We fit arms to order, each made for one child from a scan, and our present arms for the youngest hold nothing. We need a left below-elbow prosthetic arm with a gripping hand for a toddler, which we can remake for the next child.

1. Volume: 40 a year, no two stumps alike.
2. Fit: the stump has about 25 mm of forearm and is 47 mm across the elbow's bones. The upper arm is 50 mm across. The other arm has a 36 mm wrist, 115 mm from the elbow. No straps round shoulders or chest.
3. Grip: hold a 0.2 kg toy or handle up to 30 mm thick, with at least 4 N at the fingertips, while the child makes no effort.
4. Control: by the child's own effort on that side, with at most 30 N and 20 mm of movement. The hand opens fully within a second, with the elbow bent or straight. The other hand stays free.
5. Nothing to charge. It must stand baths, food and sand.
6. To go in a sleeve, the arm is at most 240 mm long and 90 mm across. Everything worn weighs at most 220 g.
7. Toddlers treat it as a toy. Whatever they can grasp stands a 90 N pull, and the control a 90 N press. Nothing that can come off may fit the 31.7 mm small-parts cylinder.
8. When the socket is outgrown, hand and forearm are kept.
9. Cost: aim for £700 an arm in materials, bought work and assembly.
10. We have a fitting room and a workshop with benches, a pillar drill, ovens and a small paint booth. Within reach are machine shops, foundries, sheet-metal and plastics firms, 3D-printing bureaus, moulders of rubber, spring makers, sewing rooms and electronics assemblers.

## Design

Positions: x runs from the wrist seam toward the elbow along the forearm's axis, z is up, and the thumb is on +y.

**What the toy needs and what the child can give**

1. **Thumb torque.** The thumb's tip is 42 mm from its pivot, so 4 N there need 0.17 N m at every opening. The toy weighs only 2 N. The hard loads are the 90 N pull and the 90 N press.

2. **A spring closes the hand and the child opens it.** If effort closed it, the child would have to squeeze for as long as a toy is held. The price is that every opening works against the grip spring.

3. **Only the thumb moves.** Moving fingers would need more pivots and links in a hand 36 mm across at the wrist. Index and middle finger form a fixed hook, and the thumb closes between their tips. It swings 50 degrees, which opens about 30 mm.

**Getting the effort past the elbow**

4. **Oil in a hose, not a cable.** A pull cable wants a shoulder harness, which is ruled out, and bending the elbow changes its path. A hose passes the elbow slack. The child presses a soft pad on the inside of the upper arm against the body, so the forearm is free to reach. A chamber in the crook of the elbow would tie grip to reach.

5. **Bellows, not pistons.** A sliding seal round a 30 mm piston would take several newtons of the 32 N that it gives at 45 kPa, and would weep. Two polyurethane bellows have no sliding seal. The fluid is 5 cSt silicone oil, which neither dries out through them nor swells them.

**Balancing grip against squeeze**

6. **Spring.** It is 1.2 mm stainless wire, 18 mm outside, with 8 working coils, and is 74 mm long free. At 0.48 N/mm it gives 23.4 N at its fitted 25 mm and 27.3 N after the 8.1 mm stroke. The link's arm about the pivot is 10.2 mm shut and 7.4 mm wide open. That makes 0.24 and 0.20 N m, or 5.7 and 4.8 N at the tip, before friction. The bellows' own stiffness adds some.

7. **Output bellows.** Its effective diameter is 30 mm, so its area is 707 mm². Full opening needs 27.3 N for the spring and 3.6 N for the folds, which is 44 kPa. Its folds are 35 mm across and pass the panel's catches with 0.6 mm to spare.

8. **Input bellows.** At 23 mm (415 mm²) the child presses with 18 N for the oil and about 5 N for the folds: 23 N. The pad moves 8.1 x 1.70 = 13.7 mm, and an estimated 3 mm more as the walls swell. An input of 30 mm would need 31 N for the oil alone. One of 20 mm would need 18 mm before any swelling, and some 22 mm with it.

9. **No stronger grip.** 9 N at the tips would need a 37 N spring and about 31 N on the pad, which is over the limit.

10. **Hose.** It is 5 x 3 mm. At 10 mm/s of pusher the oil runs at 1 m/s and loses about 2.5 kPa over 150 mm, or 1 N at the pad. A 2 mm bore would lose five times as much.

11. **Warm oil.** About 20 ml grow by 0.4 ml over 20 K. The pad is free to rise 3 mm, which takes 1.2 ml, so warmth hardly eases the grip.

**Thumb, pusher and the 90 N loads**

12. **Drive line.** Spring, pusher and output bellows lie on the forearm's axis. A 9 mm rod runs in a guide 17 mm long inside the spring. A 22 mm link joins it to a 10 mm lever on the thumb.

13. **Thumb.** The nylon core tapers under a rubber skin. 90 N across the core's end bend it to about 11 MPa at x = -52 (567 N mm on 53 mm³), against some 48 MPa. A horn then meets the hand, so that a knock spares link and bellows. The pivot is a smooth 4 mm hardened pin.

14. **Pressing on a held thumb.** 90 N on 415 mm² make at most 0.22 MPa, which pushes the manifold back with about 155 N. The socket's spigot passes it to two M3 screws. Even if one took it all, it would press with 21 MPa on the upper lug's 2.5 x 3 mm of nylon, which bears some 48 MPa.

**Holding on to a short stump**

15. **Silicone liner in a rigid cradle.** Pads in the liner are to grip behind the elbow's bones, in place of a harness. A bead 2.5 mm high keeps the liner in the cradle, and a 2 mm vent lets the stump seat.

16. **Socket on two screws.** One is under a snap-in panel and one is underneath. Hand and forearm are bonded, because they stay together for life.

**Making 40 different arms**

- Socket, flap, forearm shells, panel, hand, thumb, link, pusher and saddle: PA12, sintered. A moulding tool for a socket would serve one child, which the cost aim cannot carry. Pin seats and guides are drilled or reamed. The visible shells are painted.
- Manifold: printed resin, because sintered nylon is porous. The saddle also carries oil, so its pores are sealed with paint.
- Bellows and squeeze pad: moulded polyurethane. The bellows' tools serve every arm. Their folds are shallow enough to strip off a solid core, at 37% stretch for the output and 43% for the input.
- Liner: silicone, cast to the scan.
- Finger pad and thumb skin: cast black rubber.
- Bought: pins, screws, inserts, O-ring, hose and hook-and-loop band. The spring is coiled to order.

**Assembly and service**

1. Pin the link to the pusher, and cast the skin on the thumb.
2. Put the thumb in the hand and press its pin. Add spring and pusher, and pin the link to the lever. Bond the finger pad, which covers both pins.
3. Bond the output bellows and fill insert in the manifold. Sew the band to the saddle, then bond the input bellows and pad.
4. Set the socket's inserts, lay the liner in and bond the flap.
5. Thread the hose through the flap's eye and bond its ends. Fill with the port uppermost, and pump the pad until no air comes.
6. Test at 0.26 MPa through the port with each bellows clamped in a nest. Bare folds would blow out. Then close the port.
7. Bond the forearm shells and the hand. Put glue on the bellows' end, slide the socket in, drive both screws, the lower one in thread-lock, and snap the panel in.

For service, a pin frees one panel catch and the screws come out. The socket then draws back along the hose and bares the port.

**Check against the brief**

Point 7 is missed, and this holds up the release. Point 2 is 3 mm short.

1. Volume: met. Only the pieces shaped by the scan change.
2. Fit: wrist 36 mm and a band for a 50 mm arm, met. The liner leaves the stump 47 mm across the bones (50.2 - 2 x 1.4) and 25 mm in front of them, met. The elbow's bones lie about 112 mm behind the wrist, 3 mm short of the other arm. That stays open: the forearm must grow by 3 mm, unless you agree to the difference. Hold on the stump without a harness: to be tested at the fitting.
3. Grip: at least 4.8 N by calculation, before friction. The 30 mm opening has almost no slack. Both to be tested. A cup's body does not go in, and a flat toy pinched at its edge can swing or slip. Flat toys of 0.2 kg are to be tried, and the tips' rubber reshaped if they fall.
4. Control: about 24 N with flow loss, before friction, and an estimated 17 mm of travel. Force, travel and the one-second opening are to be tested with a child, with the elbow bent and straight. The upper arm does the pressing, so the other hand stays free. The pad stands 48 mm off the band, which is bulky under clothes.
5. No charging: met. The oil is sealed in, and the hollows of hand and socket have 2.5 mm drains. Baths, and food and sand in the pivot: to be tested.
6. Size: 216 x 76 x 78 mm against 240 long and 90 across, met for the arm itself. The upper arm with band and pad measures about 100 mm one way, but a cloth sleeve 90 mm across is 283 mm round. With the pad risen 3 mm they take about 277 mm: 85 round the back of the arm, 75 along each side and 42 over the pad. That is tight and is to be tried on, because a sleeve that presses the pad in opens the hand. Mass: estimated at 150 to 190 g with oil, to be weighed.
7. Pull and press: missed. A full press on a held thumb swells the bellows' folds and may blow them out. The circuit needs a sealed relief chamber, which the model doesn't have. It must stay shut in normal use, then take up to 8.7 ml (415 mm² x 21 mm, from the pad's highest point to its stop) and give it back. It must open below the pressure that bare folds stand, which is still to be tested; it adds mass. Its valve, its opening pressure and its place in the arm have to be worked out. Pull and press are then to be tested on every graspable piece. A hard fall on the thumb may mark the corner at the horn's foot, which is still sharp: it has to be rounded, and its stress worked out. The panel is over 45 mm long and wide, and the liner, which comes out to be washed, is over 50 mm across and 43 mm long, so neither fits the cylinder. The lower socket screw is sunk but not covered, and needs a check at each visit. It is set in thread-lock, afresh each time it is driven, so that only a key turns it.
8. Growth: hand and forearm are kept, but a new socket takes a new hose and filling. Drilling the old hose's bonded ends out of manifold and saddle is to be tested.
9. Cost: not costed. Materials, bought work and assembly have to be priced and added up against the £700. Sintered shells, shared bellows tools and bought pins and hose serve it.

design.py (build123d, millimetres) builds the pieces and their assembly, and ends with product, the parts list, where each made piece names the folder of its shop programs. Its other words: bodies: what moves as one, the first standing still; joins: how the copies of a body hold; joints: a tree, each at 0 in the pose drawn; stops: copies that meet at the end of a range; loops: pins that close a linkage; couples: gears, screws, belts and cables; springs: their two ends; order: each copy with the way it comes from, and how far; show: about six seconds of the product at work; stands: false if it is held, hung or bolted down; tube: a soft hose that may be pinched shut; in_place: wound, tied or threaded where it sits; yearly: how many are made in a year; spec: the ratings, loads, sizes and flows of such a product; turn: leaves its place by turning; drives: what moves each axis; tools: tool points with their payload. Part 1 of 2:

FILE: design.py
"""Body-powered hydraulic left arm for a toddler: the upper arm squeezes a soft chamber against the body, oil stretches a bellows and the thumb opens; a spring closes it."""
import collections
import functools
import math

from build123d import *

# The wrist seam is x = 0 and the forearm's line is the X axis; the thumb is on +y.
AXIS_HEIGHT = 98

WALL = 2
LAP_SKIN = 1.0  # the outer leaf of a half lap
LAP, LEDGE = 2.5, 2
GLUE = 0.15
PLAY = 0.35  # each side of a sliding or swinging piece
SEAM = 0.3
SEAM_BEVEL = 0.3
LEAD_IN, EDGE_BREAK = 0.5, 0.3
DRILL_POINT = 0.6  # the slope of a drilled hole's floor
KEY_W, KEY_H = 3, 1.2  # clocks the hand in the forearm
DRAIN_D, HAND_DRAIN_X, FLAP_DRAIN_X = 2.5, -4.5, 92  # at the lowest point of each hollow

# Forearm
WRIST_R, FOREARM_R, FOREARM_L = 18, 27, 56
SPLIT_Z = -5
WRIST_SPIGOT_L, WRIST_SPIGOT_T, SOCKET_SPIGOT_L, SOCKET_SPIGOT_T = 6, 2.6, 13, 1.8
SHOULDER_W, SHOULDER_H = 1.5, 1
PANEL_Z, PANEL_CORNER_R = 4.3, 4
PANEL_OUTLINE = [(4.8, 35), (4.8, 19), (10.8, PANEL_Z), (35.5, PANEL_Z), (50.5, 17.3), (50.5, 35)]
SPINE_W = 24  # the ledge runs on under the panel's crown, and ties the top screw's lug to the wrist
WINDOW_X, WINDOW_R = (10.5, 47.5), 4
CATCH_X, CATCH_W, CATCH_T, CATCH_Y = 31.5, 8, 1.1, 19.3
CATCH_Z, CATCH_ROOT_Z, BARB_OUT, BARB_H = -2, 15, 0.85, 2.5
RELEASE_D = 1.5  # a pin through this hole frees the catch on the thumb's side
PRY_X, PRY_W, PRY_H = 22, 5, 1  # a blade then lifts the panel here
# Two screws hold the socket, one under the panel and one below: x, side, distance of the head's face and of the lug's seat from the axis, width of the lug
Fixing = collections.namedtuple("Fixing", "x side head seat width")
TOP_FIXING, LOW_FIXING = Fixing(47, 1, 22.5, 20, 13), Fixing(50, -1, 25.4, 21.7, 9)
BOSS_L, BOSS_SIDE = 9, 1  # the insert's boss is so much wider than the lug at each side, where it joins the spigot
SOCKET_SCREW_D, SOCKET_SCREW_L, SOCKET_SCREW_HEAD_D, SOCKET_SCREW_HOLE = 3, 8, 6.72, 3.2  # ISO 10642 M3 x 8
INSERT_D, INSERT_L = 4, 4  # heat-set, M3 x 4

# Socket
CONE_END = (88, 32.6)
BULGE_Z, FRONT_BLEND_R, REAR_BLEND_R = -2.7, 8, 3
BULGE_PROFILE = [(68.5, 24.7), (76.5, 31.2), (83, 34.5), (92, 36.1), (100, 35.4), (106, 33.8), (109.4, 31.4), (111, 27)]
# x, z, tilt, width, height
CUFF_ROWS = [(95, -2.7, 6, 62.5, 67), (104, -5, 13, 62, 69.5), (113, -9.3, 20, 60.5, 68), (122, -14, 26, 59.3, 64), (130.3, -18.6, 31, 58, 59.5)]
CUFF_WALL, BRIM_T, BRIM_R = 1.6, 2.4, 1  # the cradle stiffens the cuff
FLAP_ROWS = [*CUFF_ROWS[:3], (121.5, -13.7, 26, 60.3, 65.3), (129, -17.8, 31, 60.8, 62.6)]  # its rear end stands off the cuff
FLAP_EDGE = [(60.5, -60), (60.5, 2.3), (84.5, 3.9), (126, -18.2)]
FLAP_CORNER_R = [4, 30, 3]
FLAP_TAIL, OPENING_TAIL = [(133, -60)], [(170, -5), (170, -60)]  # they round the rear corners of flap and cuff
FLAP_LAP_X = (66, 103)  # behind this the flap is bonded edge to edge
RIDGE_X, RIDGE_L, RIDGE_W, RIDGE_TOP, RIDGE_SLOPE, RIDGE_R = 61, 31, 11, 30.2, 5.5, 2.8
RIDGE_H = 7  # most of it lies in the socket's wall
LINER_T, CRADLE_T = 1.4, 1  # the cradle, half in the socket and half in the flap, bears the whole liner
# x, z, tilt, width, height; the form of stump and elbow, outside the liner
LINER_ROWS = [(85.5, -4.5, 0, 10, 10), (87.6, -4.6, 0, 23, 22), (92, -5, 4, 35, 33.5), (98, -6, 10, 43.5, 41.5), (105, -7.9, 17, 48.3, 46.5), (112.5, -10.6, 23, 50.2, 50), (121, -14.3, 28, 51, 52.8), (128.6, -17.6, 31, 52, 54.4)]
LINER_SECTIONS, LINER_LIP, LINER_MOUTH = 18, 0.9, 4
CONDYLE_PADS = [0, 0, 0, 0, 0, 0, 3.2, 1.4]  # the liner is so much thicker at each side, and grips behind the elbow's bones
BEAD_X, BEAD_H = (96, 99.5), 2.5  # the liner's bead lies in a groove all round the cradle
VENT_D = 2  # through the liner's tip and the cradle: the air gets out, so that the stump seats behind the pads
CRADLE_SPLIT_Z, CRADLE_ROOT, WEB_W = -5.5, (1, 4.5), 32  # the root fills the cuff, this far inside the liner's rim

# Hand: x, z, tilt, y0, y1, height above, height below, fullness, rise of the back toward the thumb, ball of the thumb, groove
HAND_ROWS = [
    (0, 0, 0, -WRIST_R, WRIST_R, WRIST_R, WRIST_R, 2, 0, 0, 0),
    (-6, 0, 0, -18.1, 17.5, 17.1, 17.9, 2.03, 0, 0, 0),
    (-12, 0.4, 0, -18.5, 18, 16, 17.7, 2.13, 0, 0.01, 0),
    (-18, 1.5, 0, -19, 19.8, 14.8, 17.3, 2.3, 0.01, 0.04, 0),
    (-24, 3, 0, -19, 21.6, 13.6, 16.6, 2.45, 0.03, 0.1, 0),
    (-30, 5.7, 0, -17.7, 22.4, 11.8, 14, 2.45, 0.08, 0.2, 0),
    (-36, 8.9, 2, -13, 22.8, 9.6, 9.8, 2.45, 0.13, 0.2, 0),
    (-42, 10.8, 10, -5.3, 22.9, 7.6, 7.2, 2.5, 0.1, 0.07, 0.15),
    (-48.3, 10, 24, -0.8, 22.8, 6.3, 6.2, 2.6, 0.04, 0, 0.6),
    (-54.3, 6.5, 38, 0, 22.5, 5.8, 5.8, 2.6, 0.03, 0, 0.9),
    (-59.7, 1.7, 51, 0.3, 22.3, 5.6, 5.6, 2.6, 0.04, 0, 1),
    (-63.4, -2.9, 66, 0.6, 22, 5.4, 5.4, 2.6, 0.05, 0, 1),
    (-65, -6.5, 80, 0.8, 21.8, 5.2, 5.2, 2.6, 0.05, 0, 1),
    (-65.5, -9.8, 90, 1, 21.6, 4.9, 4.9, 2.6, 0.05, 0, 1),
]
HAND_SECTIONS, FINGER_SECTIONS, OVAL_POINTS, SECTION_POINTS = 16, 11, 16, 48
LOBE_AT, GROOVE_BLEND = 0.47, 0.1
# Where the rubber begins: seen from above, and from the side
PAD_EDGE = [(-9, -24), (-12.3, -18.4), (-15, -16.4), (-20.4, -13.8), (-25.1, -10.6), (-31.6, -7), (-37.2, -4.6), (-42, -2.9), (-48, -1.6)]
PAD_BED = [(-13.5, -25), (-15, -13), (-18.5, -10), (-24, -9.1), (-27.5, -7.6), (-30, -3.6), (-33, 0.4), (-36, 3.8), (-39, 6.5), (-42, 8.5), (-45, 9.4), (-48.5, 8.8), (-54, 5.6), (-59, 1), (-62.6, -4.3), (-64, -9)]
# x, y, z, tilt, width, thickness
RING_ROWS = [(-29, -4.5, 7.5, -18, 10, 9), (-35.5, -4.2, 9.2, -6, 11.4, 11.4), (-42.5, -3.9, 8.6, 14, 11.6, 11.8), (-49, -3.7, 5.4, 34, 11.2, 11.2), (-54.3, -3.6, 0.2, 56, 10.8, 10.6), (-57.3, -3.6, -6, 80, 10.4, 9.8), (-58.1, -3.6, -10.3, 90, 7.8, 7), (-58.4, -3.6, -13.8, 92, 4.4, 4), (-58.5, -3.6, -15.4, 92, 2, 1.8)]
LITTLE_ROWS = [(-23, -10.5, 2.8, -16, 8, 9), (-29, -11.7, 4.5, -12, 10.2, 11.6), (-35, -12.6, 5.3, 0, 11, 11.6), (-41, -12.9, 4.3, 22, 10.6, 10.8), (-46.8, -13, 0.8, 48, 10, 9.8), (-50.2, -13, -3.8, 74, 9.4, 8.6), (-51.3, -13, -7.6, 88, 7.2, 6.4), (-51.7, -13, -10.6, 92, 4.8, 4.4), (-51.7, -13, -12.1, 92, 2.2, 2)]
TIP_ROWS = [(-65.5, 0, -9.4, 90, 10.4, 9.3), (-65.4, 0, -13.7, 90, 9.1, 8.3), (-65.2, 0, -18, 90, 6.6, 6), (-64.9, 0, -21.5, 90, 4, 3.6), (-64.8, 0, -23.2, 90, 1.8, 1.6)]
TIP_Y, TIP_R = (6.5, 16.1), 0.9
LITTLE_BLEND_R, RING_BLEND_R = 4, 2  # where they grow out of the palm
# x, y, z, tilt, width, height; the hollow of the palm
PALM_ROOM_ROWS = [(-2.5, 0, 0, 0, 31, 30.5), (-7, 0.2, 0, 0, 30.4, 29.8), (-12, 1, 1, 0, 29.5, 26.5), (-19, 3.2, 3.3, 0, 27.5, 21.5), (-27, 6.3, 5, 0, 25, 19.5), (-33, 8.5, 8.8, 0, 22, 13.5), (-39, 10, 12.3, 0, 17, 7)]

# Thumb and linkage; angles about the pivot count from +x toward +z, with the thumb shut
PIVOT_X, PIVOT_Z = -25, -5
THUMB_ANGLE, THUMB_RANGE, OVERTRAVEL = 225, 50, 4
WAY_IN, FITTING_TURN = 240, 20  # the thumb is put in from this side, so far open
HUB_R, HUB_Y = 7, (-4, 15)
# The heel is a drum about the pivot. It fills the palm's window at every angle, so that no gap there opens or closes; behind its lip the palm is scooped away
HEEL_R, HEEL_ANGLES, HEEL_EDGE_R, LIP_ANGLE, SCOOP_SLOPE = 12, (238, 372), 4, 323, 35
SHROUD_X, SHROUD_Z, PAD_LIPS = -11, -7.5, (160, 285)
HORN_R, HORN_W, HORN_Y, HORN_LEAN, HORN_CORNER_R = 15.5, 9, (6.5, 13.5), 8, 0.5  # the horn meets the hand both ways, so that a knock spares link and bellows
THUMB_ROWS = [(-25.9, 8.3, -6.1, 48, 13.4, 14), (-30.8, 8.6, -11.8, 43, 14.4, 15), (-37.2, 9.9, -17.2, 30, 15, 14.4), (-44.8, 10.8, -20.7, 17, 13.8, 12.6), (-52, 11.2, -21.7, 4, 12.4, 10.6), (-58.3, 11.3, -21.5, -4, 11, 9), (-62.4, 11.3, -21, -8, 8.6, 6.6), (-64.2, 11.3, -20.7, -8, 4, 2.8)]
THUMB_SKINS, THUMB_SKIN_START = [0.6, 0.7, 0.9, 1.2, 1.5, 1.6], (-35, -15.6, 35)  # the skin thickens toward the tip, and the core tapers under it without a step
THUMB_PIN_D, THUMB_PIN_L, THUMB_PIN_END, CHEEK_R, SPOT_D = 4, 30, 20.7, 4.5, 5
KNUCKLE_Y, KNUCKLE_R = 15.5, 7  # the ball of the thumb carries the pin's far end
LEVER, LEVER_LEAN, LEVER_W, EYE_R, LEVER_ROOM = 10, 15, 8, 3, 1  # the link's arm is 10.2 mm when shut, 9.1 at 30 degrees and 7.4 wide open
LINK_L, LINK_T, LINK_R, LINK_ROOM = 22, 3, 2.5, 0.7
LINK_PIN_D, LINK_PIN_L, PIN_PLAY, PIN_PRESS = 2, 8, 0.1, 0.05
PIN_WAY_D, PIN_BOSS_D, PIN_STOP_X = 2.2, 6, (-27, -19.5)  # with the pusher held in by a jig, a bore leads the link pin right up to the fork, and a wall behind the fork stops it
LINK_DRIFT_D, THUMB_DRIFT_D = 1.5, 2.5  # on the thumb's side: for the drift that lines the eyes up, or drives a pin out

# Pusher and spring, on the forearm's line
ROD_D, GUIDE_BORE, GUIDE_D, GUIDE_X = 9, 9.3, 13, (-6.5, 10.5)
SPRING_SEAT_X, SPRING_POCKET_D = -4, 18.8
SPRING_WIRE, SPRING_D, SPRING_COILS, SPRING_FREE, SPRING_L = 1.2, 18, 8, 74, 25  # 23.4 N shut, 27.3 N open
PILOT_D, PILOT_L, PLATE_D, PLATE_T = 15, 1.5, 27, 2

# Hydraulics: two bellows and a hose, filled with silicone oil of 5 cSt, which neither dries out through them nor swells them
Folds = collections.namedtuple("Folds", "diameter depth pitch count bend closed")  # on the wall's middle line; the far end is closed, or is a second collar
OUTPUT, INPUT = Folds(30, 4.6, 3, 4, 0.7, True), Folds(23, 4, 5.6, 5, 0.6, False)  # 85 and 80 Shore A
BELLOWS_WALL, BELLOWS_END, BELLOWS_PRELOAD = 0.6, 1, 0.3
STUB_D, STUB_L = 8, 1.2  # a low cone on the closed end centres it
COLLAR_L, COLLAR_T, GROOVE_DEPTH, GROOVE_PLAY, CUP_WALL = 4, 1.2, 3.4, 0.1, 1.5
BASE_T = 3  # from the passage's axis to the collar
PASSAGE_D, PORT_D, PORT_L, PORT_SPLAY = 3, 9, 13, 35
SEAT_T, SEAT_RIM_T, SEAT_L, SEAT_PLAY, SEAT_WINDOW_D, SEAT_WINDOW_R, SEAT_WINDOW_ANGLES = 1.8, 1.5, 3, 0.25, 4, 18.2, (0, 180, 235, 305)
FILL_INSERT_D, FILL_INSERT_L, FILL_INSERT_BORE, FILL_INSERT_DEPTH = 5, 6, 5.1, 7  # M4 x 6, bonded in under the seal
SCREW_D, SCREW_L, SCREW_HEAD_D, SCREW_HEAD_H = 4, 6, 8, 3.1  # ISO 7045 M4 x 6
CORD_D, SEAL_SINK_D = 1, 6.8  # O-ring 4 x 1, squeezed by a fifth between head and countersink

# The hose runs straight from the manifold, past the cradle and out through an eye in the flap, on the side that faces the body
HOSE_D, HOSE_GRIP, HOSE_BOSS_D, HOSE_PLAY = 5, 9, 8, 0.1  # each end is bonded in a socket, so deep
HOSE_SPLAY, HOSE_DIP, HOSE_START, HOSE_RUN, HOSE_BOW = 33, 22, 7, 72, (28, 24)
HOSE_EYE = (59, 71)  # along the hose

# The input bellows stands on a saddle, which a band holds on the inside of the upper arm; sizes run up from the band
SADDLE_X, SADDLE_Y = 116, 80
ARM_D, BAND_W, BAND_T, BAND_START, BAND_LAP = 50, 25, 1, 45, 80  # its inner end and its lap, in degrees
SADDLE_ARC, SADDLE_T = 100, 1.6
STITCH_D, STITCH_PITCH, STITCHES, STITCH_ANGLE = 1.5, 5, 4, 43
PASSAGE_Z, SADDLE_HOSE_X, POST_GAP = 6.5, 12, 0.5
SQUEEZE_D, SQUEEZE_T, SQUEEZE_DROOP = 42, 2.4, 1.5
SQUEEZE_STROKE = 18  # 13.7 mm of it move the pusher, 3 swell the bellows, and 1.3 are in hand
SQUEEZE_RISE = 3  # the pad is free to rise so far from rest: the input bellows takes up warm or spare oil, which would else ease the grip
STEM_D, STEM_RIB, STEM_PLAY = 11, 2.6, 0.2  # a cross, so that the oil passes; it runs in the saddle's post and keeps the bellows from bowing
STEM_BARB, STEM_BARB_L, POST_LIP = 0.7, 2.2, 2  # its barbs stop under the post's lip


def lever_pin(opening):
    a = math.radians(LEVER_LEAN - opening)
    return PIVOT_X + LEVER * math.sin(a), PIVOT_Z + LEVER * math.cos(a)


def fork_x(opening):
    x, z = lever_pin(opening)
    return x + math.sqrt(LINK_L**2 - z**2)


def link_tilt(opening):
    return math.degrees(math.asin(lever_pin(opening)[1] / LINK_L))


def bellows_length(folds):
    return COLLAR_L + folds.count * folds.pitch + (BELLOWS_END if folds.closed else COLLAR_L)


def forearm_r(x):
    return WRIST_R + (FOREARM_R - WRIST_R) * x / FOREARM_L


STROKE = fork_x(0) - fork_x(THUMB_RANGE)
FORK_Y = LINK_T / 2 + PLAY
PLATE_X = SPRING_SEAT_X + SPRING_L
OUTPUT_X = PLATE_X + PLATE_T - BELLOWS_PRELOAD + bellows_length(OUTPUT) + BASE_T
SPIGOT_X = FOREARM_L - SOCKET_SPIGOT_L
SEAT_X = SPIGOT_X - SEAT_L
SQUEEZE_Z = PASSAGE_Z + BASE_T + bellows_length(INPUT) - BELLOWS_PRELOAD
POST_TOP = SQUEEZE_Z - SQUEEZE_STROKE
BAND_R = ARM_D / 2 + BAND_T
AREA_RATIO = (OUTPUT.diameter / INPUT.diameter) ** 2
LAP_OUT, LAP_IN = LAP_SKIN, LAP_SKIN + GLUE
RIB_ROOT = LAP_IN + 0.3  # how far under the outside a rib or catch begins

BASE = (Align.CENTER, Align.CENTER, Align.MIN)
KEEL = Plane((0, 0, 0), x_dir=(1, 0, 0), z_dir=(0, 1, 0))
OUTPUT_PLANE = Plane((OUTPUT_X, 0, 0), x_dir=(0, 0, 1), z_dir=(-1, 0, 0))
HOSE_PLANE, PORT_PLANE = (Plane(OUTPUT_PLANE.origin, z_dir=Vector(1, 0, 0).rotate(Axis.Z, splay).rotate(Axis.X, -HOSE_DIP)) for splay in (HOSE_SPLAY, -PORT_SPLAY))
PORT = PORT_PLANE.offset(PORT_L)
SADDLE_PLANE = Plane((SADDLE_X, SADDLE_Y, SQUEEZE_D / 2 - AXIS_HEIGHT), x_dir=(0, 0, 1), z_dir=(-1, 0, 0))
INPUT_PLANE = SADDLE_PLANE.offset(PASSAGE_Z)


def across(x, z, tilt, y=0):
    """A plane across the limb; with a positive tilt the limb falls toward the fingers."""
    a = math.radians(tilt)
    return Plane((x, y, z), x_dir=(0, 1, 0), z_dir=(math.cos(a), 0, math.sin(a)))


def side(y):
    """The side view's plane at y; it extrudes toward -y."""
    return Plane.XZ.offset(-y)


def ring(plane, points):
    return Wire([Edge.make_spline([plane.from_local_coords(p) for p in points], periodic=True, parameters=list(range(len(points) + 1)))])


def oval_loft(rows, inset=0):
    """A smooth body through ovals (x, y, z, tilt, width, height)."""
    turns = [k * math.tau / OVAL_POINTS for k in range(OVAL_POINTS)]
    return Solid.make_loft([ring(across(x, z, tilt, y), [((width / 2 - inset) * math.sin(t), (inset - height / 2) * math.cos(t)) for t in turns]) for x, y, z, tilt, width, height in rows])


def digit(rows):
    """A finger with its tip rounded."""
    with BuildPart() as body:
        add(oval_loft(rows))
        fillet(body.faces().sort_by(SortBy.AREA)[0].edges(), TIP_R)
    return body.part


def even(rows, count, places=3):
    """Rows at even steps, on curves through the given ones that never overshoot them."""
    steps = [math.dist(a[:places], b[:places]) for a, b in zip(rows, rows[1:])]
    rates = [[(v - u) / h for u, v in zip(a, b)] for a, b, h in zip(rows, rows[1:], steps)]
    slopes = [rates[0], *([2 * p * q / (p + q) if p * q > 0 else 0 for p, q in zip(a, b)] for a, b in zip(rates, rates[1:])), rates[-1]]
    out = []
    for i in range(count):
        s, k = i * sum(steps) / (count - 1), 0
        while k < len(steps) - 1 and s > steps[k]:
            s, k = s - steps[k], k + 1
        t, h = s / steps[k], steps[k]
        out.append([(1 + 2 * t) * (1 - t) ** 2 * a + t * (1 - t) ** 2 * h * p + t * t * (3 - 2 * t) * b + t * t * (t - 1) * h * q for a, b, p, q in zip(rows[k], rows[k + 1], slopes[k], slopes[k + 1])])
    return out


def turned(points, plane=Plane.XY):
    """The outline (x, r), revolved about the plane's x axis."""
    with BuildPart() as body:
        with BuildSketch(plane):
            Polygon(*points, align=None)
        revolve(axis=Axis(plane.origin, plane.x_dir))
    return body.part


def along(plane):
    """The plane in which a shape is turned about the given plane's normal."""
    return Plane(plane.origin, x_dir=plane.z_dir, z_dir=plane.x_dir)


def block(x, y, z):
    with BuildPart() as body:
        with Locations((sum(x) / 2, sum(y) / 2, sum(z) / 2)):
            Box(x[1] - x[0], y[1] - y[0], z[1] - z[0])
    return body.part


def side_cut(outline, radii, grow=0):
    """A side outline with its inner corners rounded, grown and run right across the arm."""
    with BuildPart() as body:
        with BuildSketch(Plane.XZ) as sketch:
            Polygon(*outline, align=None)
            for corner, radius in zip(outline[1:], radii):
                fillet(sketch.vertices().sort_by_distance(corner)[0], radius)
            if grow:
                offset(amount=grow, kind=Kind.INTERSECTION)
        extrude(amount=50, both=True)
    return body.part


# ---------------------------------------------------------------- forearm
def cone(inset, x0=-1, x1=FOREARM_L + 1):
    return turned([(x0, 0), (x0, forearm_r(x0) - inset), (x1, forearm_r(x1) - inset), (x1, 0)])


def panel_cut(grow):
    return side_cut(PANEL_OUTLINE, [3 * PANEL_CORNER_R, PANEL_CORNER_R, PANEL_CORNER_R, PANEL_CORNER_R], grow)


def panel_windows(grow=0):
    """The openings under the panel, one on each side of the spine."""
    front, back = WINDOW_X
    with BuildPart() as windows:
        with BuildSketch():
            with Locations(*[((front + back) / 2, way * (SPINE_W + FOREARM_R) / 2) for way in (-1, 1)]):
                RectangleRounded(back - front + 2 * grow, FOREARM_R + 2 * grow, WINDOW_R + grow)
        extrude(amount=FOREARM_R)
        add(panel_cut(grow - LEDGE), mode=Mode.INTERSECT)
    return windows.part


def wrist_key(grow=0):
    bore = WRIST_R - WALL
    return block((LEAD_IN - 2 * grow, WRIST_SPIGOT_L + 2 * grow), (-KEY_W / 2 - grow, KEY_W / 2 + grow), (-bore - 0.5, KEY_H + grow - bore))


def screw_plane(fixing, distance):
    return Plane((fixing.x, 0, fixing.side * distance), x_dir=(1, 0, 0), z_dir=(0, 0, fixing.side))


def flared(fixing, half, foot, start, end):
    """A bar along the forearm that widens from its foot toward the wall."""
    with BuildPart() as bar:
        with BuildSketch(Plane.YZ.offset(start)):
            Polygon(*((way * (half + rise / 2), fixing.side * (foot + rise)) for way, rise in ((-1, 0), (1, 0), (1, 12), (-1, 12))[::fixing.side]), align=None)
        extrude(amount=end - start)
    return bar.part


def lug(fixing, start, grow=0):
    """The forearm's lug under a socket screw; it also keys manifold and socket."""
    return flared(fixing, fixing.width / 2 + grow, fixing.seat - grow, start - grow, FOREARM_L - LEAD_IN + grow)


def screw_hole(fixing):
    head, shank = SOCKET_SCREW_HEAD_D / 2, SOCKET_SCREW_HOLE / 2
    return turned([(-SOCKET_SCREW_L, 0), (-SOCKET_SCREW_L, shank), (shank - head, shank), (0, head), (2 * WALL, head), (2 * WALL, 0)], along(screw_plane(fixing, fixing.head)))


def insert_boss(fixing, grow=0):
    """The boss in the socket's spigot that takes a screw's insert."""
    return flared(fixing, fixing.width / 2 + BOSS_SIDE + grow, fixing.seat - GLUE - INSERT_L - grow, min(fixing.x - BOSS_L / 2, SPIGOT_X) - grow, fixing.x + BOSS_L / 2)


@functools.cache
def forearm_tube():
    bore, inner = WRIST_R - WALL, lambda x: forearm_r(x) - WALL
    return turned([
        (0, bore + LEAD_IN), (0, WRIST_R - SEAM_BEVEL), (SEAM_BEVEL, forearm_r(SEAM_BEVEL)),
        (FOREARM_L - SEAM_BEVEL, forearm_r(FOREARM_L - SEAM_BEVEL)), (FOREARM_L, FOREARM_R - SEAM_BEVEL), (FOREARM_L, inner(FOREARM_L)),
        (SEAT_X, inner(SEAT_X)), (SEAT_X, inner(SEAT_X) - SHOULDER_H), (SEAT_X - SHOULDER_W, inner(SEAT_X) - SHOULDER_H), (SEAT_X - SHOULDER_W, inner(SEAT_X - SHOULDER_W)),
        (WRIST_SPIGOT_L + 2, inner(WRIST_SPIGOT_L + 2)), (WRIST_SPIGOT_L, bore), (LEAD_IN, bore)])


def forearm_lap(grow=0):
    return block((WRIST_SPIGOT_L + 3 - grow, SEAT_X - 3 + grow), (-30, 30), (SPLIT_Z - LAP - grow, SPLIT_Z + 1))


def make_upper_forearm():
    with BuildPart() as lip:
        add(cone(LAP_IN))
        add(forearm_lap(), mode=Mode.INTERSECT)
    with BuildPart() as below:
        add(block((-1, FOREARM_L + 1), (-30, 30), (-30, SPLIT_Z + GLUE / 2)))
        add(lip.part, mode=Mode.SUBTRACT)
    with BuildPart() as rebate:
        add(panel_cut(SEAM / 2))
        add(cone(LAP_IN), mode=Mode.SUBTRACT)
    with BuildPart() as lugs:
        with BuildSketch(Plane.YZ.offset(SEAT_X - SHOULDER_W / 2)):
            Polygon((CATCH_Y + GLUE, CATCH_Z), (30, CATCH_Z), (30, PANEL_Z + LAP), (CATCH_Y + GLUE, PANEL_Z + LAP), align=None)
        extrude(amount=CATCH_X - CATCH_W / 2 - 1 - SEAT_X + SHOULDER_W / 2)
        add(cone(WALL - 0.5), mode=Mode.INTERSECT)
        mirror(about=Plane.XZ)
    with BuildPart() as tongue:  # on the spine's underside
        add(lug(TOP_FIXING, TOP_FIXING.x - BOSS_L / 2))
        add(cone(RIB_ROOT), mode=Mode.INTERSECT)
    with BuildPart() as shell:
        add(forearm_tube())
        add(lugs.part)  # the panel's catches hook under these, and they stiffen the opening's corners
        add(below.part, mode=Mode.SUBTRACT)
        add(rebate.part, mode=Mode.SUBTRACT)
        add(panel_windows(), mode=Mode.SUBTRACT)
        add(tongue.part)
        add(screw_hole(TOP_FIXING), mode=Mode.SUBTRACT)
        with Locations(Plane((CATCH_X, 0, CATCH_Z - BARB_H / 2), z_dir=(0, 1, 0))):
            Cylinder(RELEASE_D / 2, FOREARM_R, align=BASE, mode=Mode.SUBTRACT)
    return shell.part


def make_lower_forearm():
    with BuildPart() as rebate:
        add(cone(LAP_OUT))
        add(forearm_lap(GLUE), mode=Mode.INTERSECT)
    with BuildPart() as shell:
        add(forearm_tube())
        split(bisect_by=Plane.XY.offset(SPLIT_Z - GLUE / 2), keep=Keep.BOTTOM)
        add(rebate.part, mode=Mode.SUBTRACT)
        add([wrist_key(), lug(LOW_FIXING, SEAT_X - SHOULDER_W / 2) & cone(RIB_ROOT)])
        add(screw_hole(LOW_FIXING), mode=Mode.SUBTRACT)
    return shell.part


def make_forearm_panel():
    with BuildPart() as rebate:
        add(cone(LAP_OUT))
        add(panel_windows(-SEAM), mode=Mode.SUBTRACT)
    with BuildPart() as catches:
        hook, foot = CATCH_Z - GLUE / 2, CATCH_Z - BARB_H
        with BuildSketch(Plane.YZ.offset(CATCH_X)):
            Polygon((CATCH_Y - CATCH_T, foot), (CATCH_Y - 0.2, foot), (CATCH_Y + BARB_OUT, hook - 0.4), (CATCH_Y + BARB_OUT, hook), (CATCH_Y, hook), (CATCH_Y, CATCH_ROOT_Z), (CATCH_Y - CATCH_T, CATCH_ROOT_Z), align=None)
        extrude(amount=CATCH_W / 2, both=True)
        add(cone(RIB_ROOT), mode=Mode.INTERSECT)
        mirror(about=Plane.XZ)
    with BuildPart() as panel:
        add(cone(0))
        add(cone(WALL, -2, FOREARM_L + 2), mode=Mode.SUBTRACT)
        add(panel_cut(-SEAM / 2), mode=Mode.INTERSECT)
        add(rebate.part, mode=Mode.SUBTRACT)
        add(block((PRY_X - PRY_W / 2, PRY_X + PRY_W / 2), (0, 30), (0, PANEL_Z + PRY_H)), mode=Mode.SUBTRACT)
        add(catches.part)
    return panel.part


# ---------------------------------------------------------------- socket
def cuff_loft(rows, inset=0):
    return oval_loft([(x, 0, z, -tilt, width, height) for x, z, tilt, width, height in rows], inset)


@functools.cache
def socket_front(inset):
    """Cone and bulge."""
    points = [Vector(p) for p in BULGE_PROFILE]
    ways = [(points[min(k + 1, len(points) - 1)] - points[max(k - 1, 0)]).normalized() for k in range(len(points))]
    points = [p + Vector(way.Y, -way.X) * inset for p, way in zip(points, ways)]
    start = [(FOREARM_L, FOREARM_R - inset)] if inset else [(FOREARM_L, FOREARM_R - SEAM_BEVEL), (FOREARM_L + SEAM_BEVEL, forearm_r(FOREARM_L + SEAM_BEVEL))]
    with BuildPart() as body:
        with BuildSketch(KEEL.shift_origin((0, 0, BULGE_Z))):
            with BuildLine():
                Spline(*points)
                Polyline(points[-1], (points[-1].X, 0), (points[0].X, 0), points[0])
            make_face()
        revolve(axis=Axis((0, 0, BULGE_Z), (1, 0, 0)))
        add(turned([(FOREARM_L, 0), *start, (CONE_END[0], CONE_END[1] - inset), (CONE_END[0], 0)], KEEL))
        if not inset:
            fillet(body.edges(Select.NEW), FRONT_BLEND_R)
    return body.part


def socket_shell(rows):
    """The whole wall of the socket, with its brim rounded."""
    *front, (x, z, tilt, width, height) = rows
    with BuildPart() as room:
        add(socket_front(WALL))
        add(cuff_loft([*front, (x, z, tilt, width - 2 * (BRIM_T - CUFF_WALL), height - 2 * (BRIM_T - CUFF_WALL))], CUFF_WALL))
    with BuildPart() as shell:
        add(socket_front(0))
        add(cuff_loft(rows))
        fillet(shell.edges(Select.NEW), REAR_BLEND_R)
        add(room.part, mode=Mode.SUBTRACT)
        fillet(shell.faces().filter_by(GeomType.PLANE).sort_by(Axis.X)[-1].edges(), BRIM_R)
    return shell.part


def flap_lap(inset, grow=0):
    with BuildPart() as lap:
        add(side_cut(FLAP_EDGE + FLAP_TAIL, FLAP_CORNER_R, LAP + grow))
        add(block((FLAP_LAP_X[0] - grow, FLAP_LAP_X[1] + grow), (-45, 45), (-20, 20)), mode=Mode.INTERSECT)
        add(socket_front(inset), mode=Mode.INTERSECT)
    return lap.part


def ridge():
    with BuildPart() as body:
        with Locations(Pos(RIDGE_X, 0, RIDGE_TOP) * Rot(0, -RIDGE_SLOPE, 0)):
            Box(RIDGE_L, RIDGE_W, RIDGE_H, align=(Align.MIN, Align.CENTER, Align.MAX))
        fillet(body.edges(), RIDGE_R)
        add(socket_front(LAP_IN), mode=Mode.SUBTRACT)
    return body.part


@functools.cache
def liner_body(inset, pads=False):
    """The liner's outside, or with its pads the stump's room in it."""
    rows = even([(*row, pad * pads) for row, pad in zip(LINER_ROWS, CONDYLE_PADS)], LINER_SECTIONS, 4)
    flares = [math.radians(80), *(math.atan2((b[4] - a[4]) / 2, b[0] - a[0]) for a, b in zip(rows, rows[2:])), 0]
    return cuff_loft([(x + inset * math.sin(flare), z, tilt, width - 2 * (pad + inset * math.cos(flare)), height - 2 * inset * math.cos(flare)) for (x, z, tilt, width, height, pad), flare in zip(rows, flares)])


def liner_rim(inside=0):
    x, z, tilt, *_ = LINER_ROWS[-1]
    return across(x, z, -tilt).offset(-inside)


def liner_outside(grow=0):
    """The liner with its bead, as a solid."""
    with BuildPart() as body:
        add(liner_body(-BEAD_H - grow))
        add(block((BEAD_X[0] - 2 * grow, BEAD_X[1] + grow), (-45, 45), (-45, 45)), mode=Mode.INTERSECT)
        add(liner_body(-grow))
    return body.part


def vent():
    x, z, *_ = LINER_ROWS[0]
    return turned([(x - WALL, 0), (x - WALL, VENT_D / 2), (x + WALL, VENT_D / 2), (x + WALL, 0)], Plane.XY.offset(z))


def cradle(rows):
    """The inner socket. Its root fills the cuff of those rows, and a web above and one below stay its groove."""
    with BuildPart() as root:
        add(cuff_loft(rows, WALL / 2))
        split(bisect_by=liner_rim(CRADLE_ROOT[0]), keep=Keep.BOTTOM)
        split(bisect_by=liner_rim(CRADLE_ROOT[1]), keep=Keep.TOP)
    with BuildPart() as web:
        add(block((BEAD_X[0], BEAD_X[0] + CRADLE_T), (-WEB_W / 2, WEB_W / 2), (-45, 45)))
        add(socket_front(RIB_ROOT), mode=Mode.INTERSECT)
    with BuildPart() as band:
        add(liner_body(-BEAD_H - CRADLE_T))
        add(block((BEAD_X[0] - CRADLE_T, BEAD_X[1] + CRADLE_T), (-45, 45), (-45, 45)), mode=Mode.INTERSECT)
    with BuildPart() as body:
        add(liner_body(-CRADLE_T))
        split(bisect_by=liner_rim(CRADLE_ROOT[1] - 1), keep=Keep.BOTTOM)
        for part in (root.part, band.part, web.part):
            add(part)
        add(liner_outside(GLUE / 3), mode=Mode.SUBTRACT)
        add(vent(), mode=Mode.SUBTRACT)
    return body.part


def cradle_cut(tail, grow):
    """The cradle's halves part at the liner's widest line, and then along the flap's edge."""
    (front, low), _, (x0, z0), (x1, z1) = FLAP_EDGE
    bend = x0 + (x1 - x0) * (CRADLE_SPLIT_Z - z0) / (z1 - z0)
    return side_cut([(front, low), (front, CRADLE_SPLIT_Z), (bend, CRADLE_SPLIT_Z), (x1, z1), *tail], FLAP_CORNER_R, grow)


def make_socket():
    outer = lambda x: forearm_r(x) - WALL - GLUE
    inner = lambda x: outer(x) - SOCKET_SPIGOT_T
    with BuildPart() as spigot:
        add([insert_boss(TOP_FIXING), insert_boss(LOW_FIXING)])
        add(cone(WALL + SOCKET_SPIGOT_T / 2), mode=Mode.INTERSECT)
        add(turned([(SPIGOT_X, inner(SPIGOT_X)), (SPIGOT_X, outer(SPIGOT_X) - LEAD_IN), (SPIGOT_X + LEAD_IN, outer(SPIGOT_X + LEAD_IN)), (FOREARM_L, outer(FOREARM_L)),
                    (FOREARM_L, FOREARM_R - 1), (FOREARM_L + 3.5, FOREARM_R - 1), (FOREARM_L + 1.5, inner(FOREARM_L)), (FOREARM_L, inner(FOREARM_L))]))
        for fixing in (TOP_FIXING, LOW_FIXING):
            add(lug(fixing, SEAT_X, GLUE), mode=Mode.SUBTRACT)
            with Locations(screw_plane(fixing, fixing.seat)):
                Cylinder(INSERT_D / 2, 3 * INSERT_L, mode=Mode.SUBTRACT)
    with BuildPart() as opening:
        add(side_cut(FLAP_EDGE + OPENING_TAIL, FLAP_CORNER_R, SEAM / 2))
        add(flap_lap(LAP_OUT, GLUE))
    with BuildPart() as socket:
        add(socket_shell(CUFF_ROWS))
        add(opening.part, mode=Mode.SUBTRACT)
        add(ridge())
        add(spigot.part)
        add(cradle(CUFF_ROWS) - cradle_cut(OPENING_TAIL, SEAM / 2))
    return socket.part


def make_socket_flap():
    (inner, outer), bore, boss = HOSE_EYE, HOSE_D / 2 + GLUE, HOSE_BOSS_D / 2 + LEAD_IN
    with BuildPart() as keep:
        add(side_cut(FLAP_EDGE + FLAP_TAIL, FLAP_CORNER_R, -SEAM / 2))
        add(flap_lap(LAP_IN))
    with BuildPart() as flap:
        add(socket_shell(FLAP_ROWS))
        add(keep.part, mode=Mode.INTERSECT)
        add(cradle(FLAP_ROWS) & cradle_cut(FLAP_TAIL, -SEAM / 2))
        add(turned([(inner, 0), (inner, boss), (outer - LEAD_IN, boss), (outer, boss - LEAD_IN), (outer, 0)], along(HOSE_PLANE)))  # the hose's eye
        add(turned([(inner - HOSE_D, 0), (inner - HOSE_D, bore + LEAD_IN), (inner, bore + LEAD_IN), (inner + 2 * LEAD_IN, bore), (outer - 2 * LEAD_IN, bore), (outer, bore + LEAD_IN), (outer, 0)], along(HOSE_PLANE)), mode=Mode.SUBTRACT)
        with Locations((FLAP_DRAIN_X, 0, BULGE_Z - max(r for _, r in BULGE_PROFILE))):
            Cylinder(DRAIN_D / 2, 3 * WALL, mode=Mode.SUBTRACT)
    return flap.part


def liner_wall():
    *_, tilt, width, height = LINER_ROWS[-1]
    mouth = [(liner_rim(depth).origin.X, liner_rim(depth).origin.Z, tilt, width - 2 * depth, height - 2 * depth) for depth in (LINER_MOUTH, -EDGE_BREAK)]
    with BuildPart() as wall:
        add(liner_outside())
        add(liner_body(LINER_T, True), mode=Mode.SUBTRACT)
        add(cuff_loft(mouth, LINER_LIP), mode=Mode.SUBTRACT)  # leads the stump in
    return wall.part


def make_liner():  # the stump keeps its bead in the groove; empty, it folds in and comes out through the cuff to be washed
    with BuildPart() as liner:
        add(liner_wall())
        add(vent(), mode=Mode.SUBTRACT)
    return liner.part


def insert(diameter, length, thread):
    with BuildPart() as body:
        Cylinder(diameter / 2, length, align=(Align.CENTER, Align.CENTER, Align.MAX))
        Hole(thread / 2)
    return body.part


def make_socket_insert():
    return insert(INSERT_D, INSERT_L, SOCKET_SCREW_D)


def make_socket_screw():
    head, shank = SOCKET_SCREW_HEAD_D / 2, SOCKET_SCREW_D / 2
    with BuildPart() as screw:
        add(turned([(0, 0), (0, head), (shank - head, shank), (EDGE_BREAK - SOCKET_SCREW_L, shank), (-SOCKET_SCREW_L, shank - EDGE_BREAK), (-SOCKET_SCREW_L, 0)], along(Plane.XY)))
        with BuildSketch():
            RegularPolygon(1, 6, major_radius=False)
        extrude(amount=-1.1, mode=Mode.SUBTRACT)
    return screw.part


# ---------------------------------------------------------------- hand
def hand_section(x, z, tilt, y0, y1, above, below, fullness, rise, ball, groove):
    """A full oval that turns into two joined fingers as the groove deepens."""
    points = []
    for k in range(SECTION_POINTS):
        c, s = math.cos(k * math.tau / SECTION_POINTS), math.sin(k * math.tau / SECTION_POINTS)
        oval = (abs(c) ** fullness + abs(s) ** fullness) ** (-1 / fullness)
        u, v = c * oval, s * oval
        lobe = (math.hypot(u, GROOVE_BLEND) - LOBE_AT) / (math.hypot(1, GROOVE_BLEND) - LOBE_AT)
        v += groove * (math.copysign(math.sqrt(max(1 - lobe**2, 0)), s) - v)
        points.append(((y0 + y1 + u * (y1 - y0)) / 2, v * (above * (1 + rise * u) if s > 0 else below * (1 + ball * u))))
    return ring(across(x, z, tilt), points)


@functools.cache
def hand_body():
    return Solid.make_loft([hand_section(*row) for row in even(HAND_ROWS, HAND_SECTIONS, 2)])


@functools.cache
def pad_zone():
    """What is rubber: the little finger's side of the hand, and a layer under palm and fingers."""
    with BuildPart() as zone:
        with BuildSketch(Plane.XY):
            with BuildLine():
                Spline(*PAD_EDGE)
                Polyline(PAD_EDGE[-1], (-75, PAD_EDGE[-1][1]), (-75, PAD_EDGE[0][1]), PAD_EDGE[0])
            make_face()
        extrude(amount=30, both=True)
        with BuildSketch(side(26)):
            with BuildLine():
                Spline(*PAD_BED)
                Polyline(PAD_BED[-1], (-73, PAD_BED[-1][1]), (-73, PAD_BED[0][1]), PAD_BED[0])
            make_face()
        extrude(amount=48)
    return zone.part


def about_pivot(radius, angle):
    return Vector(PIVOT_X, PIVOT_Z) + Vector(radius, 0).rotate(Axis.Z, angle)


def fan(radius, start, end, near, far):
    """A sector about the thumb's pivot, from y = near to far."""
    with BuildPart() as body:
        with BuildSketch(side(far)):
            Polygon((PIVOT_X, PIVOT_Z), *(about_pivot(2 * radius, angle) for angle in (start + (end - start) * k / 3 for k in range(4))), align=None)
            with Locations((PIVOT_X, PIVOT_Z)):
                Circle(radius, mode=Mode.INTERSECT)
        extrude(amount=far - near)
    return body.part


def lane(radius, angle, near, far):
    """The room that a round about the pivot sweeps as it leaves the hand at that angle."""
    with BuildPart() as body:
        with BuildSketch(side(far)):
            SlotCenterPoint(about_pivot(HUB_R, angle), (PIVOT_X, PIVOT_Z), 2 * radius)
        extrude(amount=far - near)
    return body.part


def heel(start, end, grow=0):
    """The thumb's heel between two angles, with its outer edge rounded."""
    with BuildPart() as body:
        with BuildSketch(Plane((PIVOT_X, 0, PIVOT_Z), x_dir=(0, 1, 0), z_dir=Vector(0, 0, -1).rotate(Axis.Y, -start))) as section:
            with Locations((FORK_Y - grow, 0)):
                Rectangle(HUB_Y[1] - FORK_Y + 2 * grow, HEEL_R + grow, align=Align.MIN)
            fillet(section.vertices().sort_by_distance((HUB_Y[1], HEEL_R))[0], HEEL_EDGE_R + grow)
        revolve(axis=Axis((PIVOT_X, 0, PIVOT_Z), (0, -1, 0)), revolution_arc=end - start)
    return body.part


def thumb_window(far):
    """The room that hub, heel and thumb sweep, and the scoop behind the heel's lip."""
    near, lip = FORK_Y - PLAY, about_pivot(HEEL_R + PLAY, LIP_ANGLE)
    with BuildPart() as window:
        with BuildSketch(side(far)):
            with Locations((PIVOT_X, PIVOT_Z)):
                Circle(HUB_R + PLAY)
        extrude(amount=far - HUB_Y[0] + PLAY)
        add(lane(HUB_R + PLAY, THUMB_ANGLE - OVERTRAVEL, near, far))
        add(heel(THUMB_ANGLE, HEEL_ANGLES[1] + THUMB_RANGE + OVERTRAVEL / 2, PLAY))
        with BuildSketch(side(far)):
            Polygon((PIVOT_X, PIVOT_Z), about_pivot(2 * HEEL_R, THUMB_ANGLE), lip + Vector(HEEL_R, 0).rotate(Axis.Z, -SCOOP_SLOPE), lip, align=None)
        extrude(amount=far - near)
    return window.part


def horn_point(across_it, along_it, opening):
    """A point of the horn, which stands nearly upright when the thumb is wide open."""
    return Vector(PIVOT_X, PIVOT_Z) + Vector(across_it, along_it).rotate(Axis.Z, opening - THUMB_RANGE - HORN_LEAN)


def horn_pocket():
    """Its two ends are the thumb's stops."""
    with BuildPart() as pocket:
        with BuildSketch(side(HORN_Y[1] + PLAY)):
            Polygon(horn_point(-HORN_W / 2, 0, THUMB_RANGE), horn_point(HORN_W / 2, 0, -OVERTRAVEL), horn_point(HORN_W / 2, 2 * HORN_R, -OVERTRAVEL), horn_point(-HORN_W / 2, 2 * HORN_R, THUMB_RANGE), align=None)
            with Locations((PIVOT_X, PIVOT_Z)):
                Circle(HORN_R + LEAD_IN, mode=Mode.INTERSECT)
        extrude(amount=HORN_Y[1] - HORN_Y[0] + 2 * PLAY)
    return pocket.part


def make_hand():
    spigot_r, guide_r, pocket_r = WRIST_R - WALL - GLUE, GUIDE_BORE / 2, SPRING_POCKET_D / 2
    front, back = GUIDE_X
    fork_y, far = LEVER_W / 2 + PLAY, HUB_Y[1] + PLAY
    with BuildPart() as room:
        add(oval_loft(PALM_ROOM_ROWS))
        add(block((PIVOT_X - HUB_R - WALL, front - LEAD_IN), (HORN_Y[0], 30), (-20, 20)), mode=Mode.SUBTRACT)
        add(block(PIN_STOP_X, (fork_y, 30), (0, 20)), mode=Mode.SUBTRACT)
        add(block((PIVOT_X, SHROUD_X), (HUB_Y[0] - WALL, 30), (-20, SHROUD_Z)), mode=Mode.SUBTRACT)
        add(turned([(front, 0), (front, pocket_r), (SPRING_SEAT_X - LEAD_IN, pocket_r + WALL), (0, pocket_r + WALL), (0, 0)]), mode=Mode.SUBTRACT)
        with BuildSketch(side(0)):
            with Locations((PIVOT_X, PIVOT_Z)):
                Circle(CHEEK_R)
            with Locations(lever_pin(0)):
                Circle(PIN_BOSS_D / 2)
        extrude(amount=25, mode=Mode.SUBTRACT)
        add(thumb_window(far))
        add(lane(HUB_R + PLAY, WAY_IN, HUB_Y[0] - PLAY, far))
        add(lane(HEEL_R + PLAY, WAY_IN, FORK_Y - PLAY, far) & fan(2 * HEEL_R, WAY_IN, WAY_IN + 90, FORK_Y - PLAY, far))
        add(horn_pocket())
        with BuildSketch(side(fork_y)):
            Polygon((PIVOT_X, PIVOT_Z), lever_pin(-OVERTRAVEL), lever_pin(THUMB_RANGE / 2), lever_pin(THUMB_RANGE), align=None)
            offset(amount=EYE_R + LEVER_ROOM)
        extrude(amount=2 * fork_y)
    with BuildPart() as hand:
        add(hand_body())
        add(pad_zone(), mode=Mode.SUBTRACT)
        with Locations(Plane((PIVOT_X, KNUCKLE_Y, PIVOT_Z), z_dir=(0, 0, 1), x_dir=(0, -1, 0))):
            Sphere(KNUCKLE_R)
        add(turned([(-1, 0), (-1, spigot_r), (WRIST_SPIGOT_L - LEAD_IN, spigot_r), (WRIST_SPIGOT_L, spigot_r - LEAD_IN), (WRIST_SPIGOT_L, spigot_r - WRIST_SPIGOT_T), (0, spigot_r - WRIST_SPIGOT_T), (0, 0)]))
        add(wrist_key(GLUE) & block((0, 2 * WRIST_SPIGOT_L), (-5, 5), (-20, 0)), mode=Mode.SUBTRACT)
        add(room.part, mode=Mode.SUBTRACT)
        add(turned([(SPRING_SEAT_X, 0), (SPRING_SEAT_X, pocket_r), (back, pocket_r), (back, 0)]), mode=Mode.SUBTRACT)  # spring seat
        add(turned([(SPRING_SEAT_X, 0), (SPRING_SEAT_X, PILOT_D / 2), (back - 1, GUIDE_D / 2), (back, GUIDE_D / 2 - LEAD_IN), (back, 0)]))  # the guide runs on inside the spring
        add(turned([(front - 1, 0), (front - 1, guide_r), (back - LEAD_IN, guide_r), (back, guide_r + LEAD_IN), (back, 0)]), mode=Mode.SUBTRACT)
        add(block((front - 1, back), (-FORK_Y, FORK_Y), (0, lever_pin(0)[1] + LINK_R + LEAD_IN)), mode=Mode.SUBTRACT)  # through this slot the link is led in at its slant, up to the lever's eye
        with Locations((HAND_DRAIN_X, 0, -WRIST_R)):
            Cylinder(DRAIN_D / 2, 2 * WALL, align=BASE, mode=Mode.SUBTRACT)
        # Both pins go in from under the finger pad, and are driven out from the thumb's side
        for y, place, diameter in ((THUMB_PIN_END, (PIVOT_X, PIVOT_Z), THUMB_PIN_D - PIN_PRESS), (THUMB_PIN_END - THUMB_PIN_L, (PIVOT_X, PIVOT_Z), SPOT_D), (30, (PIVOT_X, PIVOT_Z), THUMB_DRIFT_D),
                                   (0, lever_pin(0), PIN_WAY_D), (30, lever_pin(0), LINK_DRIFT_D)):
            with BuildSketch(side(y)):
                with Locations(place):
                    Circle(diameter / 2)
            extrude(amount=45, mode=Mode.SUBTRACT)
    return hand.part


def make_finger_pad():  # 60 Shore A
    with BuildPart() as pad:
        add(hand_body())
        for rows, blend in ((LITTLE_ROWS, LITTLE_BLEND_R), (RING_ROWS, RING_BLEND_R)):
            add(digit(even(rows, FINGER_SECTIONS)))
            fillet(pad.edges(Select.NEW), blend)
        with Locations(*[(0, y, 0) for y in TIP_Y]):
            add(digit(TIP_ROWS))
        add(pad_zone(), mode=Mode.INTERSECT)
        add(thumb_window(2 * HUB_Y[1]), mode=Mode.SUBTRACT)  # open to the side, so that the pad slides on past the thumb
        add(fan(HEEL_R + PLAY, *PAD_LIPS, HUB_Y[0] - PLAY, 2 * HUB_Y[1]), mode=Mode.SUBTRACT)  # its lips on the hub end blunt
        add(fan(HEEL_R + PLAY, *HEEL_ANGLES, FORK_Y - PLAY, 2 * HUB_Y[1]), mode=Mode.SUBTRACT)
    return pad.part


def thumb_root():
    """Hub and heel."""
    with BuildPart() as root:
        with BuildSketch(side(HUB_Y[1])):
            with Locations((PIVOT_X, PIVOT_Z)):
                Circle(HUB_R)
        extrude(amount=HUB_Y[1] - HUB_Y[0])
        chamfer(root.edges().filter_by(GeomType.CIRCLE), EDGE_BREAK)
        add(heel(*HEEL_ANGLES))
    return root.part


def thumb_core():
    return oval_loft([(*place, width - 2 * skin, height - 2 * skin) for (*place, width, height), skin in zip(THUMB_ROWS, THUMB_SKINS)])

def make_thumb():
    pin = lever_pin(0)
    with BuildPart() as thumb:
        add(thumb_core())
        add(thumb_root())
        with BuildSketch(side(HORN_Y[1])) as horn:
            Polygon(*(horn_point(way * HORN_W / 2, along, 0) for way, along in ((-1, 0), (1, 0), (1, 2 * HORN_R), (-1, 2 * HORN_R))), align=None)
            with Locations((PIVOT_X, PIVOT_Z)):
                Circle(HORN_R, mode=Mode.INTERSECT)
            fillet(horn.vertices().sort_by_distance((PIVOT_X, PIVOT_Z))[2:], HORN_CORNER_R)
        extrude(amount=HORN_Y[1] - HORN_Y[0])
        with BuildSketch(side(LEVER_W / 2), side(-FORK_Y)):
            SlotCenterPoint(((PIVOT_X + pin[0]) / 2, (PIVOT_Z + pin[1]) / 2), pin, 2 * EYE_R)
        extrude(amount=LEVER_W / 2 - FORK_Y)
        with BuildSketch(side(FORK_Y)):  # a flat on the hub, over which the link lies when the thumb is wide open
            with Locations(Pos(*pin) * Rot(0, 0, -THUMB_RANGE - link_tilt(THUMB_RANGE))):
                Rectangle(2 * LINK_L, 2 * (LINK_R + LINK_ROOM))
        extrude(amount=2 * FORK_Y, mode=Mode.SUBTRACT)
        with BuildSketch(side(HUB_Y[1])):
            with Locations((PIVOT_X, PIVOT_Z)):
                Circle((THUMB_PIN_D + PIN_PLAY) / 2)
        with BuildSketch(side(LEVER_W / 2)):
            with Locations(pin):
                Circle((LINK_PIN_D + PIN_PLAY) / 2)
        extrude(amount=20, mode=Mode.SUBTRACT)
    return thumb.part


def thumb_outside():
    with BuildPart() as body:
        add(digit(THUMB_ROWS))
        split(bisect_by=across(*THUMB_SKIN_START), keep=Keep.BOTTOM)
    return body.part


def make_thumb_skin():
    with BuildPart() as skin:
        add(thumb_outside())
        add(thumb_core(), mode=Mode.SUBTRACT)
    return skin.part


# ---------------------------------------------------------------- drive
def make_push_link():
    with BuildPart() as link:
        with BuildSketch():
            SlotCenterPoint((LINK_L / 2, 0), (LINK_L, 0), 2 * LINK_R)
        extrude(amount=LINK_T / 2, both=True)
        chamfer(link.faces().filter_by(Axis.Z).edges(), EDGE_BREAK)
        with Locations((0, 0), (LINK_L, 0)):
            Hole((LINK_PIN_D - PIN_PRESS) / 2)
    return link.part


def stub(face, grow=0):
    """The outline of the low cone that centres a bellows, from its foot to the axis; it points to +x."""
    return [(face, STUB_D / 2 + grow), (face + STUB_L + grow, STUB_D / 2 - 1.5 * STUB_L), (face + STUB_L + grow, 0)]


def make_pusher():  # its fork is open above and below, so that nothing limits the link's swing
    nose, rod, back, pilot, rim = fork_x(0) - EYE_R, ROD_D / 2, PLATE_X + PLATE_T, PILOT_D / 2, PLATE_D / 2
    with BuildPart() as pusher:
        add(turned([(nose, 0), (nose, rod - LEAD_IN), (nose + LEAD_IN, rod), (PLATE_X - PILOT_L, rod), (PLATE_X - PILOT_L, pilot - LEAD_IN), (PLATE_X, pilot), (PLATE_X, rim),
                    (back - LEAD_IN, rim), (back, rim - LEAD_IN), *((-x, r) for x, r in stub(-back, GLUE))]))
        with BuildSketch(Plane.YZ.offset(nose)):
            Rectangle(2 * FORK_Y, 2 * ROD_D)
        extrude(amount=EYE_R + LINK_R + LINK_ROOM, mode=Mode.SUBTRACT)
        with BuildSketch(Plane.XZ):
            with Locations((fork_x(0), 0)):
                Circle((LINK_PIN_D + PIN_PLAY) / 2)
        extrude(amount=ROD_D, both=True, mode=Mode.SUBTRACT)
    return pusher.part


def make_return_spring():
    with BuildPart() as spring:
        Cylinder(SPRING_D / 2, SPRING_L, align=BASE)
        Hole(SPRING_D / 2 - SPRING_WIRE)
    return spring.part


def pin(diameter, length):
    with BuildPart() as body:
        Cylinder(diameter / 2, length, align=BASE)
        chamfer(body.edges().filter_by(GeomType.CIRCLE), diameter / 10)
    return body.part


def make_thumb_pin():  # ISO 8734, smooth from end to end: pressed in both cheeks, and shut in between a shoulder and the finger pad
    return pin(THUMB_PIN_D, THUMB_PIN_L)


def make_link_pin():  # ISO 8742: its grooves bite in the link and its plain ends turn in the fork
    return pin(LINK_PIN_D, LINK_PIN_L)


def collar_bore_r(folds):
    return (folds.diameter - folds.depth - BELLOWS_WALL) / 2


def bellows_body(folds, inside):
    """The outside of a bellows or the oil in it, along Z from its open collar."""
    half = BELLOWS_WALL / 2 * (-1 if inside else 1)
    root, crest = (folds.diameter - folds.depth) / 2, (folds.diameter + folds.depth) / 2
    span = Vector(folds.depth - 2 * folds.bend, folds.pitch / 2)  # between the centres of two bends
    slope = math.atan2(span.Y, span.X) - math.asin(2 * folds.bend / span.length)
    small, large = folds.bend - half, folds.bend + half
    foot, head = root + folds.bend - small * math.sin(slope), crest - folds.bend + large * math.sin(slope)
    low, high = small * math.cos(slope), folds.pitch / 2 - large * math.cos(slope)
    collar, length = collar_bore_r(folds) + COLLAR_T, bellows_length(folds)
    with BuildPart() as body:
        with BuildSketch(Plane.XZ):
            with BuildLine():
                if inside:
                    Polyline((0, 0), (root + half, 0), (root + half, COLLAR_L))
                else:
                    Polyline((0, 0), (collar - EDGE_BREAK, 0), (collar, EDGE_BREAK), (collar, GROOVE_DEPTH), (root + half, COLLAR_L))
                RadiusArc((root + half, COLLAR_L), (foot, COLLAR_L + low), small)
                for k in range(folds.count):
                    z, end = COLLAR_L + k * folds.pitch, COLLAR_L + (k + 1) * folds.pitch
                    if k:
                        ThreePointArc((foot, z - low), (root + half, z), (foot, z + low))
                    Line((foot, z + low), (head, z + high))
                    ThreePointArc((head, z + high), (crest + half, (z + end) / 2), (head, end - high))
                    Line((head, end - high), (foot, end - low))
                RadiusArc((foot, end - low), (root + half, end), small)
                if inside and folds.closed:
                    Polyline((root + half, end), (0, end), (0, 0))
                elif inside:
                    Polyline((root + half, end), (root + half, length), (0, length), (0, 0))
                elif folds.closed:
                    Polyline((root + half, end), (root + half, length), *((r, z) for z, r in stub(length)), (0, 0))
                else:
                    Polyline((root + half, end), (collar, length - GROOVE_DEPTH), (collar, length - EDGE_BREAK), (collar - EDGE_BREAK, length), (0, length), (0, 0))
            make_face()
        revolve(axis=Axis.Z)
    return body.part


def bellows(folds):
    """Polyether polyurethane."""
    with BuildPart() as body:
        add(bellows_body(folds, False))
        add(bellows_body(folds, True), mode=Mode.SUBTRACT)
    return body.part


def make_output_bellows():
    return bellows(OUTPUT)


def make_input_bellows():
    return bellows(INPUT)


def cup_r(folds):
    """Of the boss that takes a bellows' collar."""
    return collar_bore_r(folds) + COLLAR_T + GROOVE_PLAY + CUP_WALL


def collar_groove(folds, plane):
    """The collar is bonded in it on both faces."""
    inner, outer, mouth = collar_bore_r(folds) - GROOVE_PLAY, cup_r(folds) - CUP_WALL, BASE_T + GROOVE_DEPTH
    return turned([(BASE_T, inner), (BASE_T, outer), (mouth - EDGE_BREAK, outer), (mouth, outer + EDGE_BREAK), (mouth, inner - EDGE_BREAK), (mouth - EDGE_BREAK, inner)], along(plane))


def hose_boss(plane, floor):
    r, mouth = HOSE_BOSS_D / 2, floor + HOSE_GRIP
    return turned([(0, 0), (0, r), (mouth - EDGE_BREAK, r), (mouth, r - EDGE_BREAK), (mouth, 0)], along(plane))


def hose_socket(plane, floor):
    """The passage, and the socket in which the hose's end is bonded."""
    r, mouth = (HOSE_D + HOSE_PLAY) / 2, floor + HOSE_GRIP
    return turned([(0, 0), (0, PASSAGE_D / 2), (floor - DRILL_POINT * (r - PASSAGE_D / 2), PASSAGE_D / 2), (floor, r), (mouth - EDGE_BREAK, r), (mouth, r + EDGE_BREAK), (mouth, 0)], along(plane))
